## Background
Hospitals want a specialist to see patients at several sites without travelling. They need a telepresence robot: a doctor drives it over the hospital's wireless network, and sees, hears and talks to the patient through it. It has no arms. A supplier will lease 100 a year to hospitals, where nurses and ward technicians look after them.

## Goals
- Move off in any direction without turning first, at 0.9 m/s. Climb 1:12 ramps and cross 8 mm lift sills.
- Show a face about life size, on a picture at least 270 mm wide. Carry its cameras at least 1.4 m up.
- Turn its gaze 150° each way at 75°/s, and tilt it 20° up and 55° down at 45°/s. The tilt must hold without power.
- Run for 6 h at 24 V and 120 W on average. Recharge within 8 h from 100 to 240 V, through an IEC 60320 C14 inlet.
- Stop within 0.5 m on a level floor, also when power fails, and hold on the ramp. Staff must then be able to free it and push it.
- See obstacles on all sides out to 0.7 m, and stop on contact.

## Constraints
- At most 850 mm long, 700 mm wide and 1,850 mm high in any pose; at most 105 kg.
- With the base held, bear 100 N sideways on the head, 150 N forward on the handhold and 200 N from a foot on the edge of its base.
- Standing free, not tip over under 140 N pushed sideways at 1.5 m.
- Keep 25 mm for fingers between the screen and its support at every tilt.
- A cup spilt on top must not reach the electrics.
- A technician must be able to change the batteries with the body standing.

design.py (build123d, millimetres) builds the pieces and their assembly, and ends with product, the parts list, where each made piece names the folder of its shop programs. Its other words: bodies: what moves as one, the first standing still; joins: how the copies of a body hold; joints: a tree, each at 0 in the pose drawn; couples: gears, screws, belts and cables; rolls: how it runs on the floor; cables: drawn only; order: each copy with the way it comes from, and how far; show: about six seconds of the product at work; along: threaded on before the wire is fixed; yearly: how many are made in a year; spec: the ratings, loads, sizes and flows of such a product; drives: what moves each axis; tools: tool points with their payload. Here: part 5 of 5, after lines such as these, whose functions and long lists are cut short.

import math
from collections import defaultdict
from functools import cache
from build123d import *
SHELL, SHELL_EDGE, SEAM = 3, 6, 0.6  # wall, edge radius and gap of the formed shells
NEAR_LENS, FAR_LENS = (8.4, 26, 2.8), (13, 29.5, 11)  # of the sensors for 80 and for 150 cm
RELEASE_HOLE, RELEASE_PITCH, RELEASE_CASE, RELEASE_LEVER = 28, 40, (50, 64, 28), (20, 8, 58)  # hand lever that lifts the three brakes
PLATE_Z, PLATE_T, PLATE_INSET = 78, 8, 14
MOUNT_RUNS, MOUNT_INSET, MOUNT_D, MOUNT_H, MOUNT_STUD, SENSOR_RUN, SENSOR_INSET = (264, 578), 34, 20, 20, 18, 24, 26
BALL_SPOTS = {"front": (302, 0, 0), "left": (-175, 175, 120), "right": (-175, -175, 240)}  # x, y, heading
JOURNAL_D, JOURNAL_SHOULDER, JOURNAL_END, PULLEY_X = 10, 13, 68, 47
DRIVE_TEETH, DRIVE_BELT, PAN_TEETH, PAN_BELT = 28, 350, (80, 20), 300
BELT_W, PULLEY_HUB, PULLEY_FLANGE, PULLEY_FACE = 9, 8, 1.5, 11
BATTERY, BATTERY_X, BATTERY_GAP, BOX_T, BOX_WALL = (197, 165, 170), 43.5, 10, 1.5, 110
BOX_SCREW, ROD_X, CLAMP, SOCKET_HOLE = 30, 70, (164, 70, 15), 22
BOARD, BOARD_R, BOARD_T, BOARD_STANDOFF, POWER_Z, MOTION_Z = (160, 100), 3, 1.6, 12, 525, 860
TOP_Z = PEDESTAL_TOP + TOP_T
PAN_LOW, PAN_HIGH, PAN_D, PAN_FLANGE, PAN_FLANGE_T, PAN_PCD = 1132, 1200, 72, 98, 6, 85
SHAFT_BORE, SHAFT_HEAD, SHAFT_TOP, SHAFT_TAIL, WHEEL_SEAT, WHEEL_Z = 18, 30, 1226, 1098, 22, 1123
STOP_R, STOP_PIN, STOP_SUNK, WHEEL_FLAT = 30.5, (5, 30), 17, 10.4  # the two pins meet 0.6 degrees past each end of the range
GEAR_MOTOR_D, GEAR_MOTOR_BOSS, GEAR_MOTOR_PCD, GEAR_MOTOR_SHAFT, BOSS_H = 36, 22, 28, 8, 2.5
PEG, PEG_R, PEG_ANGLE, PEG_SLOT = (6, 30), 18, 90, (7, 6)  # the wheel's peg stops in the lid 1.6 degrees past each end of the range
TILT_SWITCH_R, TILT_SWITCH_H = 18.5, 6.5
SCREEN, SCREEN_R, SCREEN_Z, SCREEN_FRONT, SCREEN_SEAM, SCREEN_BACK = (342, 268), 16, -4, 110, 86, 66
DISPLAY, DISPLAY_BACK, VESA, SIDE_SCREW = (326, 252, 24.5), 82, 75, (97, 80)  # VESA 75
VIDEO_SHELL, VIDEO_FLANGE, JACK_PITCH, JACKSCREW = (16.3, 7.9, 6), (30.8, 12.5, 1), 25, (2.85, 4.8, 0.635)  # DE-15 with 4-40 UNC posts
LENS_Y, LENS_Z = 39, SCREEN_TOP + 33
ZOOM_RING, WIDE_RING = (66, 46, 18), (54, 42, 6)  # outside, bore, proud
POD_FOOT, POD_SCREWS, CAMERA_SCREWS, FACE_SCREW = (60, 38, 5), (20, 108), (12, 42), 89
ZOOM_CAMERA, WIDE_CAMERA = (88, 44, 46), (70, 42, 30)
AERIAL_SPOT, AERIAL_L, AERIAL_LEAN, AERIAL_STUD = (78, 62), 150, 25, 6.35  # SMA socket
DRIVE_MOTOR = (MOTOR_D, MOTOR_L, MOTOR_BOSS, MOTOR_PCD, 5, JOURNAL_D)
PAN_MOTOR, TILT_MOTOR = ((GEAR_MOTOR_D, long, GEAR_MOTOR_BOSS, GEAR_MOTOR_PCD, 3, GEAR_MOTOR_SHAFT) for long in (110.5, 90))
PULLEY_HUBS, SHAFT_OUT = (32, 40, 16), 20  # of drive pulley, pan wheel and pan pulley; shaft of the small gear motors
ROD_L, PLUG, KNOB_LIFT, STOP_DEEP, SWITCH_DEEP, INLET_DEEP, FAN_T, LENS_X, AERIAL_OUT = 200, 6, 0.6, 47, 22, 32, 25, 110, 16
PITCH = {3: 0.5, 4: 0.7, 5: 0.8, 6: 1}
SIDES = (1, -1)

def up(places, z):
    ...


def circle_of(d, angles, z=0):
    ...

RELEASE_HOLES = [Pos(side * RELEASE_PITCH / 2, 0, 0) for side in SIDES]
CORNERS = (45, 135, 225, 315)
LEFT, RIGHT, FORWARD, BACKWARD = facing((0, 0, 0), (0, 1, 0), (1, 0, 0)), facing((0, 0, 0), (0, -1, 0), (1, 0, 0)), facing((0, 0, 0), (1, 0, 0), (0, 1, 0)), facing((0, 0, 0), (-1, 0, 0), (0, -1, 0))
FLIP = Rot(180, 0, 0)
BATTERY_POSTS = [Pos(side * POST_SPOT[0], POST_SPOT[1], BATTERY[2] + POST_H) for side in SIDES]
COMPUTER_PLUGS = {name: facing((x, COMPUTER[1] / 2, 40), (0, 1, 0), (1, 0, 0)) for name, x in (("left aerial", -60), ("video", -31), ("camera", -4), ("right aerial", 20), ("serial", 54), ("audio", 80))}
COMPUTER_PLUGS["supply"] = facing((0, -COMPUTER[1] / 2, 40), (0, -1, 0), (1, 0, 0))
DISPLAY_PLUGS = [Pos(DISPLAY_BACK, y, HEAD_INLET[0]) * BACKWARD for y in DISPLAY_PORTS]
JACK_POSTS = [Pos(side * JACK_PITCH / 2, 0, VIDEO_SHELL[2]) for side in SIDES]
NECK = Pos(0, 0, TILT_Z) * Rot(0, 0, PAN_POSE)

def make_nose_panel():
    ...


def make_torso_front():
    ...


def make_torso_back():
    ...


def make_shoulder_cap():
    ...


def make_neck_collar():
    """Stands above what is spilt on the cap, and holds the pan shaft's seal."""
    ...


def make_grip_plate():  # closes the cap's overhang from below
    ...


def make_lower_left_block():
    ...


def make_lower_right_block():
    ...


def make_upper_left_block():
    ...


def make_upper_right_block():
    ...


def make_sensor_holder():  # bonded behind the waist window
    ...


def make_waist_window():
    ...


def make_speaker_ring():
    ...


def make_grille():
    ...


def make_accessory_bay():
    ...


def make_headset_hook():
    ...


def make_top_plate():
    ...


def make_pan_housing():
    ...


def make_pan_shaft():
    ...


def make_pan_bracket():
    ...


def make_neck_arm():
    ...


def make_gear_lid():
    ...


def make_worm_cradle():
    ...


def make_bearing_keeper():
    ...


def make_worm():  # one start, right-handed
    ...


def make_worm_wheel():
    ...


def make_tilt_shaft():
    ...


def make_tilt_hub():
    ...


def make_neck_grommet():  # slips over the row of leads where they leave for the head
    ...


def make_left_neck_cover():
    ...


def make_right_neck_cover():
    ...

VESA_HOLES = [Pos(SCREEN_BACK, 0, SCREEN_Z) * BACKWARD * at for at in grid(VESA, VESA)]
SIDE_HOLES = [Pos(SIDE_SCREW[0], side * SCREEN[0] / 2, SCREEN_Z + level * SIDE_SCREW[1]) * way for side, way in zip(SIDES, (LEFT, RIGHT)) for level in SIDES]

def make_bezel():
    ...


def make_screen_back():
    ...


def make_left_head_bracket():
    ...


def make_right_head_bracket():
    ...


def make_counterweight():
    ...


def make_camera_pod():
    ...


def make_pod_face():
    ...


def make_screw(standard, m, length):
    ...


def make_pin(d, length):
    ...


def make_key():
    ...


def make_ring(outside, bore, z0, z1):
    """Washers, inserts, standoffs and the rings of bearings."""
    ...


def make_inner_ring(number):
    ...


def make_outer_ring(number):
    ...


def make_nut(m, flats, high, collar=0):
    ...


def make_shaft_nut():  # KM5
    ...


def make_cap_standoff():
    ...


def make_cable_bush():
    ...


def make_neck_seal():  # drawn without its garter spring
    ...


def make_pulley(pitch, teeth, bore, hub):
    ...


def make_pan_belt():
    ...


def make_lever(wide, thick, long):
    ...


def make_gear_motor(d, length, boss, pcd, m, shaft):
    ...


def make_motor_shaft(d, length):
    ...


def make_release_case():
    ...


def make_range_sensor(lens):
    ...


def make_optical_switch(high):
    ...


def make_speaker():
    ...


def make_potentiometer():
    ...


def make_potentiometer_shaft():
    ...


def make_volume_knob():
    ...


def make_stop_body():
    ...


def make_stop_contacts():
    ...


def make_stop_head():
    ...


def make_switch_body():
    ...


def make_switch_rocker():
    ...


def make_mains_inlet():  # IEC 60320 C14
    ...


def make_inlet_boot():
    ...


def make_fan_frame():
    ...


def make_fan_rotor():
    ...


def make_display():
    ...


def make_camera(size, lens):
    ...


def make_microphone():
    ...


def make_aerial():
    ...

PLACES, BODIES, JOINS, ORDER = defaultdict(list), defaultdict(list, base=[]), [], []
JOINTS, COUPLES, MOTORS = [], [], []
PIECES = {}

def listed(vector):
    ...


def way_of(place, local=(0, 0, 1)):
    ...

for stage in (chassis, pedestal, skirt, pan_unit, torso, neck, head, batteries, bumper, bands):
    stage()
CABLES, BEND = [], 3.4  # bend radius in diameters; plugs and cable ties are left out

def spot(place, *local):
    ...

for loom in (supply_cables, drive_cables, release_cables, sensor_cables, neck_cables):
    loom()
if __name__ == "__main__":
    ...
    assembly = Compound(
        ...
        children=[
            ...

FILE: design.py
            *[at * make_ring(4, 3, -3, 0) for at in PLACES["Insert M3x3"]],  # Insert M3x3
            *[at * make_nose_panel() for at in PLACES["Nose panel"]],  # Nose panel
            *[at * make_screw("ISO7380", 3, 5) for at in PLACES["Button screw M3x5"]],  # Button screw M3x5
            *[at * make_pan_housing() for at in PLACES["Pan housing"]],  # Pan housing
            *[at * make_inner_ring("6005") for at in PLACES["Bearing 6005 inner"]],  # Bearing 6005 inner
            *[at * make_outer_ring("6005") for at in PLACES["Bearing 6005 outer"]],  # Bearing 6005 outer
            *[at * make_pin(*STOP_PIN) for at in PLACES["Hardened pin 5x30"]],  # Hardened pin 5x30
            *[at * make_top_plate() for at in PLACES["Top plate"]],  # Top plate
            *[at * make_screw("ISO4762", 5, 12) for at in PLACES["Cap screw M5x12"]],  # Cap screw M5x12
            *[at * make_pan_shaft() for at in PLACES["Pan shaft"]],  # Pan shaft
            *[at * make_shaft_nut() for at in PLACES["Shaft nut"]],  # Shaft nut
            *[at * make_pulley(3, PAN_TEETH[0], WHEEL_SEAT, PULLEY_HUBS[1]) for at in PLACES["Pan wheel"]],  # Pan wheel
            *[at * make_screw("ISO4026", 4, 10) for at in PLACES["Set screw M4x10"]],  # Set screw M4x10
            *[at * make_cable_bush() for at in PLACES["Cable bush"]],  # Cable bush
            *[at * make_screw("ISO4762", 5, 16) for at in PLACES["Cap screw M5x16"]],  # Cap screw M5x16
            *[at * make_pan_bracket() for at in PLACES["Pan bracket"]],  # Pan bracket
            *[at * make_gear_motor(*PAN_MOTOR) for at in PLACES["Pan motor"]],  # Pan motor
            *[at * make_motor_shaft(GEAR_MOTOR_SHAFT, SHAFT_OUT) for at in PLACES["Pan motor shaft"]],  # Pan motor shaft
            *[at * make_screw("ISO4762", 3, 8) for at in PLACES["Cap screw M3x8"]],  # Cap screw M3x8
            *[at * make_pulley(3, PAN_TEETH[1], GEAR_MOTOR_SHAFT, PULLEY_HUBS[2]) for at in PLACES["Pan pulley"]],  # Pan pulley
            *[at * make_screw("ISO4026", 4, 5) for at in PLACES["Set screw M4x5"]],  # Set screw M4x5
            *[at * make_pan_belt() for at in PLACES["Pan belt"]],  # Pan belt
            *[at * make_torso_front() for at in PLACES["Torso front"]],  # Torso front
            *[at * make_waist_window() for at in PLACES["Waist window"]],  # Waist window
            *[at * make_sensor_holder() for at in PLACES["Sensor holder"]],  # Sensor holder
            *[at * make_range_sensor(FAR_LENS) for at in PLACES["Long range sensor"]],  # Long range sensor
            *[at * make_lower_left_block() for at in PLACES["Lower left block"]],  # Lower left block
            *[at * make_ring(5, 4, -8, 0) for at in PLACES["Insert M4x8"]],  # Insert M4x8
            *[at * make_lower_right_block() for at in PLACES["Lower right block"]],  # Lower right block
            *[at * make_upper_left_block() for at in PLACES["Upper left block"]],  # Upper left block
            *[at * make_upper_right_block() for at in PLACES["Upper right block"]],  # Upper right block
            *[at * make_speaker_ring() for at in PLACES["Speaker ring"]],  # Speaker ring
            *[at * make_speaker() for at in PLACES["Speaker"]],  # Speaker
            *[at * make_screw("TAPPING", 3.5, 9.5) for at in PLACES["Tapping screw 3.5x9.5"]],  # Tapping screw 3.5x9.5
            *[at * make_grille() for at in PLACES["Grille"]],  # Grille
            *[at * make_potentiometer() for at in PLACES["Potentiometer"]],  # Potentiometer
            *[at * make_potentiometer_shaft() for at in PLACES["Potentiometer shaft"]],  # Potentiometer shaft
            *[at * make_nut(7, 10, 2.5) for at in PLACES["Potentiometer nut"]],  # Potentiometer nut
            *[at * make_volume_knob() for at in PLACES["Volume knob"]],  # Volume knob
            *[at * make_torso_back() for at in PLACES["Torso back"]],  # Torso back
            *[at * make_mains_inlet() for at in PLACES["Mains inlet"]],  # Mains inlet
            *[at * make_inlet_boot() for at in PLACES["Inlet boot"]],  # Inlet boot
            *[at * make_stop_body() for at in PLACES["Stop button"]],  # Stop button
            *[at * make_stop_head() for at in PLACES["Stop button head"]],  # Stop button head
            *[at * make_ring(29, 22, 0, 6) for at in PLACES["Stop button nut"]],  # Stop button nut
            *[at * make_stop_contacts() for at in PLACES["Stop button contacts"]],  # Stop button contacts
            *[at * make_switch_body() for at in PLACES["Main switch"]],  # Main switch
            *[at * make_switch_rocker() for at in PLACES["Main switch rocker"]],  # Main switch rocker
            *[at * make_release_case() for at in PLACES["Brake release"]],  # Brake release
            *[at * make_lever(*RELEASE_LEVER) for at in PLACES["Brake release lever"]],  # Brake release lever
            *[at * make_fan_frame() for at in PLACES["Fan"]],  # Fan
            *[at * make_fan_rotor() for at in PLACES["Fan rotor"]],  # Fan rotor
            *[at * make_screw("ISO7380", 4, 35) for at in PLACES["Button screw M4x35"]],  # Button screw M4x35
            *[at * make_accessory_bay() for at in PLACES["Accessory bay"]],  # Accessory bay
            *[at * make_headset_hook() for at in PLACES["Headset hook"]],  # Headset hook
            *[at * make_screw("ISO7380", 4, 12) for at in PLACES["Button screw M4x12"]],  # Button screw M4x12
            *[at * make_cap_standoff() for at in PLACES["Cap standoff"]],  # Cap standoff
            *[at * make_shoulder_cap() for at in PLACES["Shoulder cap"]],  # Shoulder cap
            *[at * make_grip_plate() for at in PLACES["Grip plate"]],  # Grip plate
            *[at * make_neck_collar() for at in PLACES["Neck collar"]],  # Neck collar
            *[at * make_neck_seal() for at in PLACES["Neck seal"]],  # Neck seal
            *[at * make_neck_arm() for at in PLACES["Neck arm"]],  # Neck arm
            *[at * make_inner_ring("6801") for at in PLACES["Bearing 6801 inner"]],  # Bearing 6801 inner
            *[at * make_outer_ring("6801") for at in PLACES["Bearing 6801 outer"]],  # Bearing 6801 outer
            *[at * make_tilt_shaft() for at in PLACES["Tilt shaft"]],  # Tilt shaft
            *[at * make_key() for at in PLACES["Parallel key"]],  # Parallel key
            *[at * make_optical_switch(TILT_SWITCH_H) for at in PLACES["Tilt switch"]],  # Tilt switch
            *[at * make_worm_wheel() for at in PLACES["Worm wheel"]],  # Worm wheel
            *[at * make_pin(4, 20) for at in PLACES["Pin 4x20"]],  # Pin 4x20
            *[at * make_pin(*PEG) for at in PLACES["Hardened pin 6x30"]],  # Hardened pin 6x30
            *[at * make_worm_cradle() for at in PLACES["Worm cradle"]],  # Worm cradle
            *[at * make_bearing_keeper() for at in PLACES["Bearing keeper"]],  # Bearing keeper
            *[at * make_ring(12, 4.3, 0, 1) for at in PLACES["Large washer M4"]],  # Large washer M4
            *[at * make_worm() for at in PLACES["Worm"]],  # Worm
            *[at * make_gear_motor(*TILT_MOTOR) for at in PLACES["Tilt motor"]],  # Tilt motor
            *[at * make_motor_shaft(GEAR_MOTOR_SHAFT, SHAFT_OUT) for at in PLACES["Tilt motor shaft"]],  # Tilt motor shaft
            *[at * make_screw("ISO4762", 3, 10) for at in PLACES["Cap screw M3x10"]],  # Cap screw M3x10
            *[at * make_screw("ISO4026", 4, 6) for at in PLACES["Set screw M4x6"]],  # Set screw M4x6
            *[at * make_gear_lid() for at in PLACES["Gear lid"]],  # Gear lid
            *[at * make_neck_grommet() for at in PLACES["Neck grommet"]],  # Neck grommet
            *[at * make_screw("ISO7380", 3, 10) for at in PLACES["Button screw M3x10"]],  # Button screw M3x10
            *[at * make_right_neck_cover() for at in PLACES["Right neck cover"]],  # Right neck cover
            *[at * make_ring(4, 3, -4, 0) for at in PLACES["Insert M3x4"]],  # Insert M3x4

            *[at * make_left_neck_cover() for at in PLACES["Left neck cover"]],  # Left neck cover
            *[at * make_screw("ISO4762", 3, 50) for at in PLACES["Cap screw M3x50"]],  # Cap screw M3x50
            *[at * make_tilt_hub() for at in PLACES["Tilt hub"]],  # Tilt hub
            *[at * make_screen_back() for at in PLACES["Screen back"]],  # Screen back
            *[at * make_aerial() for at in PLACES["Aerial"]],  # Aerial
            *[at * make_nut(AERIAL_STUD, 8, 2) for at in PLACES["Aerial nut"]],  # Aerial nut
            *[at * make_display() for at in PLACES["Display"]],  # Display
            *[at * make_left_head_bracket() for at in PLACES["Left head bracket"]],  # Left head bracket
            *[at * make_right_head_bracket() for at in PLACES["Right head bracket"]],  # Right head bracket
            *[at * make_screw("ISO7380", 4, 25) for at in PLACES["Button screw M4x25"]],  # Button screw M4x25
            *[at * make_bezel() for at in PLACES["Bezel"]],  # Bezel
            *[at * make_screw("ISO10642", 3, 12) for at in PLACES["Countersunk screw M3x12"]],  # Countersunk screw M3x12
            *[at * make_camera_pod() for at in PLACES["Camera pod"]],  # Camera pod
            *[at * make_camera(ZOOM_CAMERA, ZOOM_RING[1] - 2) for at in PLACES["Zoom camera"]],  # Zoom camera
            *[at * make_camera(WIDE_CAMERA, WIDE_RING[1] - 2) for at in PLACES["Wide camera"]],  # Wide camera
            *[at * make_pod_face() for at in PLACES["Pod face"]],  # Pod face
            *[at * make_microphone() for at in PLACES["Microphone"]],  # Microphone
            *[at * make_counterweight() for at in PLACES["Counterweight"]],  # Counterweight
        ]
    )


def made(name, material, finish, **words):
    return {name: {"folder": name.lower().replace(" ", "_"), "material": material, "finish": finish, **words}}


def bought(name, what, material, finish, grams, threads=(), **words):
    return {name: {"bought": what, "material": material, "finish": finish, "grams": grams, **({"threads": list(threads)} if threads else {}), **words}}


def threads(places, d, depth, pitch=None, male=False):
    """Threads that run in from each place."""
    return [{"male": male, "d": d, "pitch": pitch or PITCH[d], "from": listed(at.position), "to": listed((at * Pos(0, 0, -depth)).position)} for at in places]


def jack_threads(port):
    return threads([port * at for at in JACK_POSTS], *JACKSCREW)


def motor_pieces(name, what, size, grams, shaft_grams):
    return bought(name, what, "steel", "black paint", grams, threads(circle_of(size[3], CORNERS), size[4], 2 * size[4] + 1)) | bought(name + " shaft", what, "steel C45", "steel", shaft_grams)


def pulley_piece(name, pitch, teeth, bore, hub, grams):
    what = f"timing pulley HTD {pitch}M, {teeth} teeth, {BELT_W} mm belt, bore {bore}" + ", with a pin hole" * (teeth == PAN_TEETH[0])
    return bought(name, what, "aluminium 6061", "aluminium", grams, threads([Pos(hub / 2, 0, PULLEY_HUB / 2) * FORWARD], 4, (hub - bore) / 2))


ALUMINIUM, ALUMINIUM_SHEET, BODY_PAINT, BLACK = "aluminium 6061-T6", "aluminium 5052-H32", "#66708a paint", "black paint"
POT, STOP_BUTTON = "panel potentiometer 10k, M7 bush, 6 mm D shaft", "latching emergency stop button for a 22 mm hole, 2 NC, 24 V 3 A"
ROCKER, BLOWER = "snap-in rocker switch for a 20 mm hole, 24 V 6 A", "axial fan 80 mm, 12 V 1.5 W"
HAND_LEVER = "panel hand lever with spring return, for three Bowden cables of 4 mm, 4 mm pull"
BALL_MOTOR = "servo gear motor 60 mm, 24 V, 120 W, 8:1 planetary with square flange, 420 rpm, 2.4 N m, 500 line encoder, spring-applied brake 0.35 N m with hand release"
EARTH_LUG, BATTERY_LUG = "crimp ring terminal M4, blue, 1.5-2.5 mm2", "crimp ring terminal M6, yellow, 4-6 mm2"
CLIP = "P-clip 10 mm, band 12 wide, rubber-lined steel, M5"
for entry in [
    *[made(name, "ABS V0", BODY_PAINT) for name in ("Skirt band", "Rear band", "Skirt", "Torso front", "Torso back", "Shoulder cap")],
    made("Nose panel", ALUMINIUM_SHEET, BODY_PAINT),
    *[made(name + " block", "PA12", "grey plastic") for name in ("Lower left", "Lower right", "Upper left", "Upper right")],
    *[made(name, "PA12", "grey plastic") for name in ("Seam tab", "Sensor holder")],
    made("Sensor window", "PC", "#14121a plastic"),
    made("Waist window", "acrylic", "#14121a plastic"),
    made("Grille", "steel DC01", BLACK),
    made("Accessory bay", "PA12", BODY_PAINT),
    *[made(name, "PA12", BLACK) for name in ("Speaker ring", "Left neck cover", "Right neck cover", "Bezel", "Screen back", "Camera pod", "Pod face")],
    made("Grip plate", "ABS V0", BODY_PAINT),
    made("Base plate", ALUMINIUM, "aluminium", threads=threads([Pos(BATTERY_X + side * ROD_X, 0, PLATE_T) for side in SIDES], 6, PLATE_T)),
    *[made(name, "foam", "black rubber") for name in ("Bumper", "Rear bumper")],
    *[made(name, "structural steel S355", "zinc steel") for name in ("Bumper hoop", "Rear hoop", "Hoop link")],
    made("Ball", "TPU", "dark grey plastic"),  # 95 Shore A
    *[made(name, "rubber EPDM", "black rubber") for name in ("Wiper", "Neck grommet")],
    made("Wiper plate", "stainless steel 304", "stainless steel"),
    *[made(name, ALUMINIUM, "aluminium") for name in ("Clamp spacer", "Neck collar", "Headset hook")],
    *[made(name, ALUMINIUM, "aluminium") for name in ("Skirt post", "Ball core", "Drive housing", "Upright plate", "Guide fork", "Top plate", "Pan housing", "Neck arm", "Gear lid", "Worm cradle", "Tilt hub")],
    *[made(name, "stainless steel 420", "stainless steel") for name in ("Primary roller", "Pole roller")],
    *[made(name, "steel C45", "nickel") for name in ("Pole carrier", "Drive journal", "Idle journal")],
    made("Bearing spacer", "stainless steel 303", "stainless steel"),
    made("Worm", "alloy steel 42CrMo4", "steel"),
    made("Tilt shaft", "steel C45", "steel"),
    made("Pan shaft", "steel C45", "steel", threads=threads([Pos(0, 0, PAN_LOW - TOP_Z)], 25, PAN_LOW - WHEEL_Z, 1.5, True)),
    *[made(name, "acetal (POM)", "white plastic") for name in ("Guide roller", "Bumper rest")],
    *[made(name, "acetal (POM)", "black plastic") for name in ("Retainer ring", "Skid")],
    *[made(name, "galvanised steel DX51D", "zinc steel") for name in ("Battery box", "Battery clamp", "Bearing keeper")],
    *[made(name, ALUMINIUM_SHEET, "aluminium") for name in ("Bridge", "Bridge leg", "Bridge strut", "Pedestal", "Shell bracket", "Pan bracket", "Battery stop", "Drip hood")],
    *[made(side + " head bracket", ALUMINIUM_SHEET, BLACK) for side in ("Left", "Right")],
    made("Counterweight", "free-cutting steel 11SMnPb30", "blackened steel"),
    *[made(name, "FR4", "green plastic") for name in ("Power board", "Motion board")],
    {"Washer M5": {"bought": "ISO7089 M5"}, "Tie rod": {"bought": f"ROD M6x{ROD_L}"}, "Board standoff": {"bought": f"STANDOFF M3x{BOARD_STANDOFF}"}},
    *[{f"Lock nut M{m}": {"bought": f"ISO10511 M{m}"}} for m in (4, 6)],
    *[{f"Clinch nut M{m}": {"bought": f"CLINCH M{m}"}} for m in (4, 5, 6)],
    {"Nut M4": {"bought": "ISO4032 M4"}, "Spring washer M6": {"bought": "DIN137 M6"}, "Earth stud": {"bought": "STUD M4x16"}},
    *[bought(f"Hardened pin {d}x{long}", f"hardened dowel pin {d} m6 x {long}, steel, ISO 8734", "hardened steel, 60 HRC", "steel", grams) for (d, long), grams in ((STOP_PIN, 4.6), (PEG, 6.6))],
    bought("Hardened pin 4x24", "hardened and ground dowel pin 4 m6 x 24, stainless steel 440C, ISO 8734", "hardened stainless steel, 58 HRC", "stainless steel", 2.3),
    bought("Needle bearing", "needle roller and cage assembly K4x7x7, 4 x 7 x 7, greased", "bearing steel", "steel", 0.5),  # cage and needles as one
    bought("Pole seal", "lip sealing ring G4x8x2 for needle bearings, 4 x 8 x 2, nbr", "rubber", "black rubber", 0.2),  # drawn without its lip
    bought("Neck seal", "rotary shaft seal 30 x 47 x 7, type A, nbr", "rubber", "black rubber", 15.8),
    bought("Clamp buffer", "rubber washer 6.4 x 18 x 6, 40 Shore A", "rubber", "black rubber", 1.5),
    bought("Large washer M6", "large or penny washer ISO7093 M6, 18 x 1.6, zinc steel", "mild steel", "zinc steel", 2.8),
    bought("Video adapter", "VGA adapter, DE-15 plug to a latching 10-way header of 2 mm pitch", "PBT-GF30", "nickel", 7),
    bought("Jackscrew", "button screw 4-40 UNC x 3/16 for D-sub posts", "steel", "nickel", 0.4, threads([Pos()], *JACKSCREW, True)),
    bought("Pole washer", "thrust washer of graphite-filled polyimide, 4.1 x 9.5 x 0.25", "polyimide", "black plastic", 0.02),
    bought("Large washer M4", "large or penny washer ISO7093 M4, 12 x 1, zinc steel", "mild steel", "zinc steel", 0.77),
    bought("Parallel key", "parallel key DIN6885 A 4 x 4 x 20, steel C45", "steel C45", "steel", 2.4),
    bought("Worm wheel", "throated worm wheel, module 1, 50 teeth, for a right-hand worm of one start, with finished hub and pin holes, greased", "phosphor bronze", "bronze", 200),
    bought("Clip band", CLIP, "zinc steel", "zinc steel", 5.4),
    bought("Clip liner", CLIP, "rubber", "black rubber", 1.1, flexible=True),
    bought("Clip spacer", "aluminium spacer M5, 10 x 35", "aluminium", "aluminium", 5),
    bought("Earth terminal", EARTH_LUG, "copper, tinned", "tin", 0.74),
    bought("Earth sleeve", EARTH_LUG, "pvc", "blue plastic", 0.09),
    bought("Battery terminal", BATTERY_LUG, "copper, tinned", "tin", 1.87),
    bought("Battery sleeve", BATTERY_LUG, "pvc", "yellow plastic", 0.19),
    bought("Battery fuse", "bolt-down MIDI fuse 40 A 58 V in a covered, insulated in-line holder", "PA6", "dark grey plastic", 45),
    bought("Shaft nut", "slotted shaft nut KM5, M25x1.5, self-locking", "steel", "blackened steel", 28, threads([Pos(0, 0, 7)], 25, 7, 1.5)),
    bought("Cap standoff", "brass standoff M4, 40 long, stud and thread", "brass", "brass", 14, threads([Pos()], 4, 8, male=True) + threads([Pos(0, 0, 40)], 4, 8)),
    bought("Bumper mount", "rubber buffer mount 20 x 20 M6, two studs 18 mm, 40 Shore A", "rubber", "black rubber", 23, threads([Pos(), Pos(0, 0, MOUNT_H) * FLIP], 6, MOUNT_STUD, male=True)),
    bought("Grommet", "open grommet, 15 mm bore, for a 20 mm hole in 3 mm sheet", "rubber", "black rubber", 2),
    bought("Cable bush", "ribbed nylon cable bush, 16 mm bore, for an 18 mm tube", "PA6", "white plastic", 1),  # drawn without its ribs
    motor_pieces("Drive motor", BALL_MOTOR, DRIVE_MOTOR, 2400, 22),
    bought("Brake lever", BALL_MOTOR, "steel", "zinc steel", 20),
    motor_pieces("Pan motor", "servo gear motor 36 mm, 24 V, 20 W, 100:1 planetary, 60 rpm, 2.2 N m, encoder", PAN_MOTOR, 410, 11),
    motor_pieces("Tilt motor", "servo gear motor 36 mm, 24 V, 20 W, 14:1 planetary, 500 rpm, 0.3 N m, encoder", TILT_MOTOR, 330, 11),
    pulley_piece("Drive pulley", 5, DRIVE_TEETH, JOURNAL_D, PULLEY_HUBS[0], 67),
    pulley_piece("Pan wheel", 3, PAN_TEETH[0], WHEEL_SEAT, PULLEY_HUBS[1], 172),
    pulley_piece("Pan pulley", 3, PAN_TEETH[1], GEAR_MOTOR_SHAFT, PULLEY_HUBS[2], 11),
    bought("Drive belt", "timing belt round-tooth 5 mm, 9 wide, endless, 350 long, 70 teeth", "rubber", "black rubber", 11, flexible=True),
    bought("Pan belt", "timing belt round-tooth 3 mm, 9 wide, endless, 300 long, 100 teeth", "rubber", "black rubber", 6, flexible=True),
    bought("Battery", "sealed lead-acid battery 12 V 45 Ah, M6 terminals", "ABS", "dark grey plastic", 14500, threads(BATTERY_POSTS, 6, 10)),
    bought("Amplifier", "brushed servo amplifier 20 to 80 V, 6 A continuous, 12 A peak", "aluminium", "black paint", 280),
    bought("Charger", "medical battery charger, 100 to 240 V in, 24 V 8 A out, with thermal cut-out and a 2 A inhibit contact that mains opens", "aluminium", "aluminium", 1400),
    bought("Computer", "embedded computer 12 V, 30 W with the loads on its ports: VGA, IEEE 1394, audio amplifier with volume input, serial port and 802.11 radio", "aluminium", "dark grey paint", 1900, jack_threads(COMPUTER_PLUGS["video"])),
    bought("Range sensor", "infrared range sensor 5 V 30 mA, 10 to 80 cm", "ABS", "black plastic", 4),
    bought("Long range sensor", "infrared range sensor 5 V 33 mA, 20 to 150 cm", "ABS", "black plastic", 5),
    bought("Tilt switch", "low reflective optical switch 5 V 20 mA", "PC", "black plastic", 1),
    bought("Optical switch", "reflective optical switch 5 V 20 mA", "PC", "black plastic", 2),
    bought("Speaker", "loudspeaker 4 inch, 8 ohm 15 W", "zinc steel", "black paint", 272),
    bought("Potentiometer", POT, "zinc steel", "zinc steel", 6.5, threads([Pos(0, 0, 7)], 7, 6, 0.75, True)),
    bought("Potentiometer shaft", POT, "aluminium", "aluminium", 1.6),
    bought("Potentiometer nut", POT, "brass", "nickel", 0.8, threads([Pos(0, 0, 2.5)], 7, 2.5, 0.75)),
    bought("Volume knob", "skirted knob 27 mm for a 6 mm D shaft", "ABS", "black plastic", 4),
    bought("Stop button", STOP_BUTTON, "PA6", "yellow plastic", 14, threads([Pos(0, 0, -0.5)], 22, 12.5, 1.5, True)),
    bought("Stop button contacts", STOP_BUTTON, "PA6", "grey plastic", 28),
    bought("Stop button head", STOP_BUTTON, "PA6", "red plastic", 14),
    bought("Stop button nut", STOP_BUTTON, "PA6", "grey plastic", 4, threads([Pos(0, 0, 6)], 22, 6, 1.5)),
    bought("Main switch", ROCKER, "PA6", "black plastic", 4),
    bought("Main switch rocker", ROCKER, "PC", "black plastic", 1.6),
    bought("Tread plug", "two-part urethane repair resin, 95 Shore A", "polyurethane", "dark grey plastic", 0.06),
    bought("Brake release", HAND_LEVER, "aluminium", "black paint", 110, threads(up(RELEASE_HOLES, -SHELL), 4, 9)),
    bought("Brake release lever", HAND_LEVER, "aluminium", "black paint", 30),
    bought("Inlet boot", "push-on insulating boot, 30 x 34 x 27", "pvc", "black rubber", 6),
    bought("Mains inlet", "IEC appliance inlet C14, 10 A, with fuse, snap-in, 3 mm panel", "PA6", "black plastic", 17),
    bought("Fan", BLOWER, "PBT-GF30", "black plastic", 44),
    bought("Fan rotor", BLOWER, "PBT-GF30", "dark grey plastic", 30),
    bought("Display", "LCD monitor chassis 15 inch, 12 V 20 W, VGA, VESA 75", "glass", "#1d2733 plastic", 1700, threads([Pos(DISPLAY_BACK - SCREEN_BACK, 0, 0) * at for at in VESA_HOLES], 4, 8) + threads(up(SIDE_HOLES, (DISPLAY[0] - SCREEN[0]) / 2), 3, 6) + jack_threads(DISPLAY_PLUGS[1])),
    *[
        bought(name, what, "aluminium", "#0c0c10 plastic", grams, threads([Pos(x, 0, -size[2] / 2) * FLIP for x in CAMERA_SCREWS], 3, 6))
        for name, what, size, grams in (("Zoom camera", "zoom camera block 12 V 4 W, IEEE 1394", ZOOM_CAMERA, 230), ("Wide camera", "wide-angle camera 12 V 2 W, IEEE 1394, with microphone input", WIDE_CAMERA, 120))
    ],
    bought("Microphone", "directional electret microphone 14 x 52", "aluminium", "black paint", 14),
    bought("Aerial", "2.4 GHz dipole aerial 150 mm on a bulkhead socket", "TPU", "black plastic", 18, threads([Pos()], AERIAL_STUD, 9, 0.7, True)),
    bought("Aerial nut", "nut 1/4-36 for an SMA socket", "brass", "brass", 0.5, threads([Pos(0, 0, 2)], AERIAL_STUD, 2, 0.7)),
]:
    PIECES |= entry

product = {
    "name": "Hospital telepresence robot",
    "yearly": 100,
    "pieces": PIECES,
    "bodies": dict(BODIES),
    "joins": JOINS,
    "joints": JOINTS,
    "couples": COUPLES,
    "drives": MOTORS,
    "tools": [{"on": "Zoom camera-1", "at": listed(spot(NECK, LENS_X, LENS_Y, LENS_Z)), "payload_kg": 0}],
    "rolls": {"along": way_of(NECK, (1, 0, 0)), "wheels": [[name + " ball.turn", f"Ball-{k + 1}"] for k, name in enumerate(BALL_SPOTS)]},
    # Rails: 24 V from the two batteries, with a 40 A fuse in their link, to the power board's 30 A fuse; 24 V 8 A from the charger,
    # which the fused inlet feeds, whose earth goes to a stud of its own on the pedestal;
    # 24 V 25 A drive bus behind two relays in series, precharged across the second, with a diode that returns braking current to the batteries;
    # 24 V 3 A for pan and tilt behind a fuse and a relay of their own, so that the head moves while it charges or stands on its brakes;
    # behind the main switch, twice 12 V 3 A from the power board's converters and 5 V 3 A from the motion board's.
    # Stop button: one contact, in series with the charger's inhibit contact, feeds the first relay and the brakes; the other feeds the second relay,
    # the brakes' and the head's. The motion board reads both and the bus. Either contact, a reset, 45 ms without the controller's heartbeat
    # or a knock on the bumper clears its latch, which only a new start from the driver sets again; every command is pulled to off.
    # Ball motors (5 A, 8 A peak) and their encoders: one amplifier each on the drive bus, commanded by the motion board.
    # Their brakes (24 V 0.25 A, closed without current; 200 N in all, which stops it in 0.35 m and holds it on 10 degrees): the brakes' relay.
    # Without power, the lever under the grip lifts them by Bowden cables for as long as it is held, to push the robot by hand.
    # Pan and tilt motors and their encoders: bridges (limited to 0.8 and 1.6 A) and inputs of the motion board; the tilt's worm locks itself.
    # Range sensors, bumper switches and home switches: 5 V and inputs of the motion board; the range sensors' looms run from one to the next,
    # and the tilt's home switch shares its motor's plug and lead.
    # Computer, display and fan: 12 V of the power board. Cameras, microphone, aerials, speaker and volume knob: the computer.
    "cables": CABLES,
    "order": ORDER,
    "show": [
        {"move": {"roll": 700}, "seconds": 2},
        {"move": {"pan": 90, "tilt": 40}, "seconds": 1.5},
        {"move": {"pan": -90, "tilt": -20}, "seconds": 2},
        {"move": {"roll": 0, "pan": 0, "tilt": 0}, "seconds": 2},
    ],
    "spec": {
        "grams": 95000,
        "size": [760, 630, 1650],
        "volts": 24,
        "watts": 120,
        "run_hours": 6,
        "loads": [  # for strength, with the base held: a hand on the head and on the grip, a foot on the bumper; standing free, it leans onto its skids at 60 N on the head and bears 115 N there
            {"on": "Bezel-1", "newtons": 100, "way": way_of(NECK, (0, 1, 0))},
            {"on": "Shoulder cap-1", "newtons": 150, "way": [1, 0, 0]},
            {"on": "Bumper-1", "newtons": 200, "way": [0, 0, -1]},
        ],
    },
}
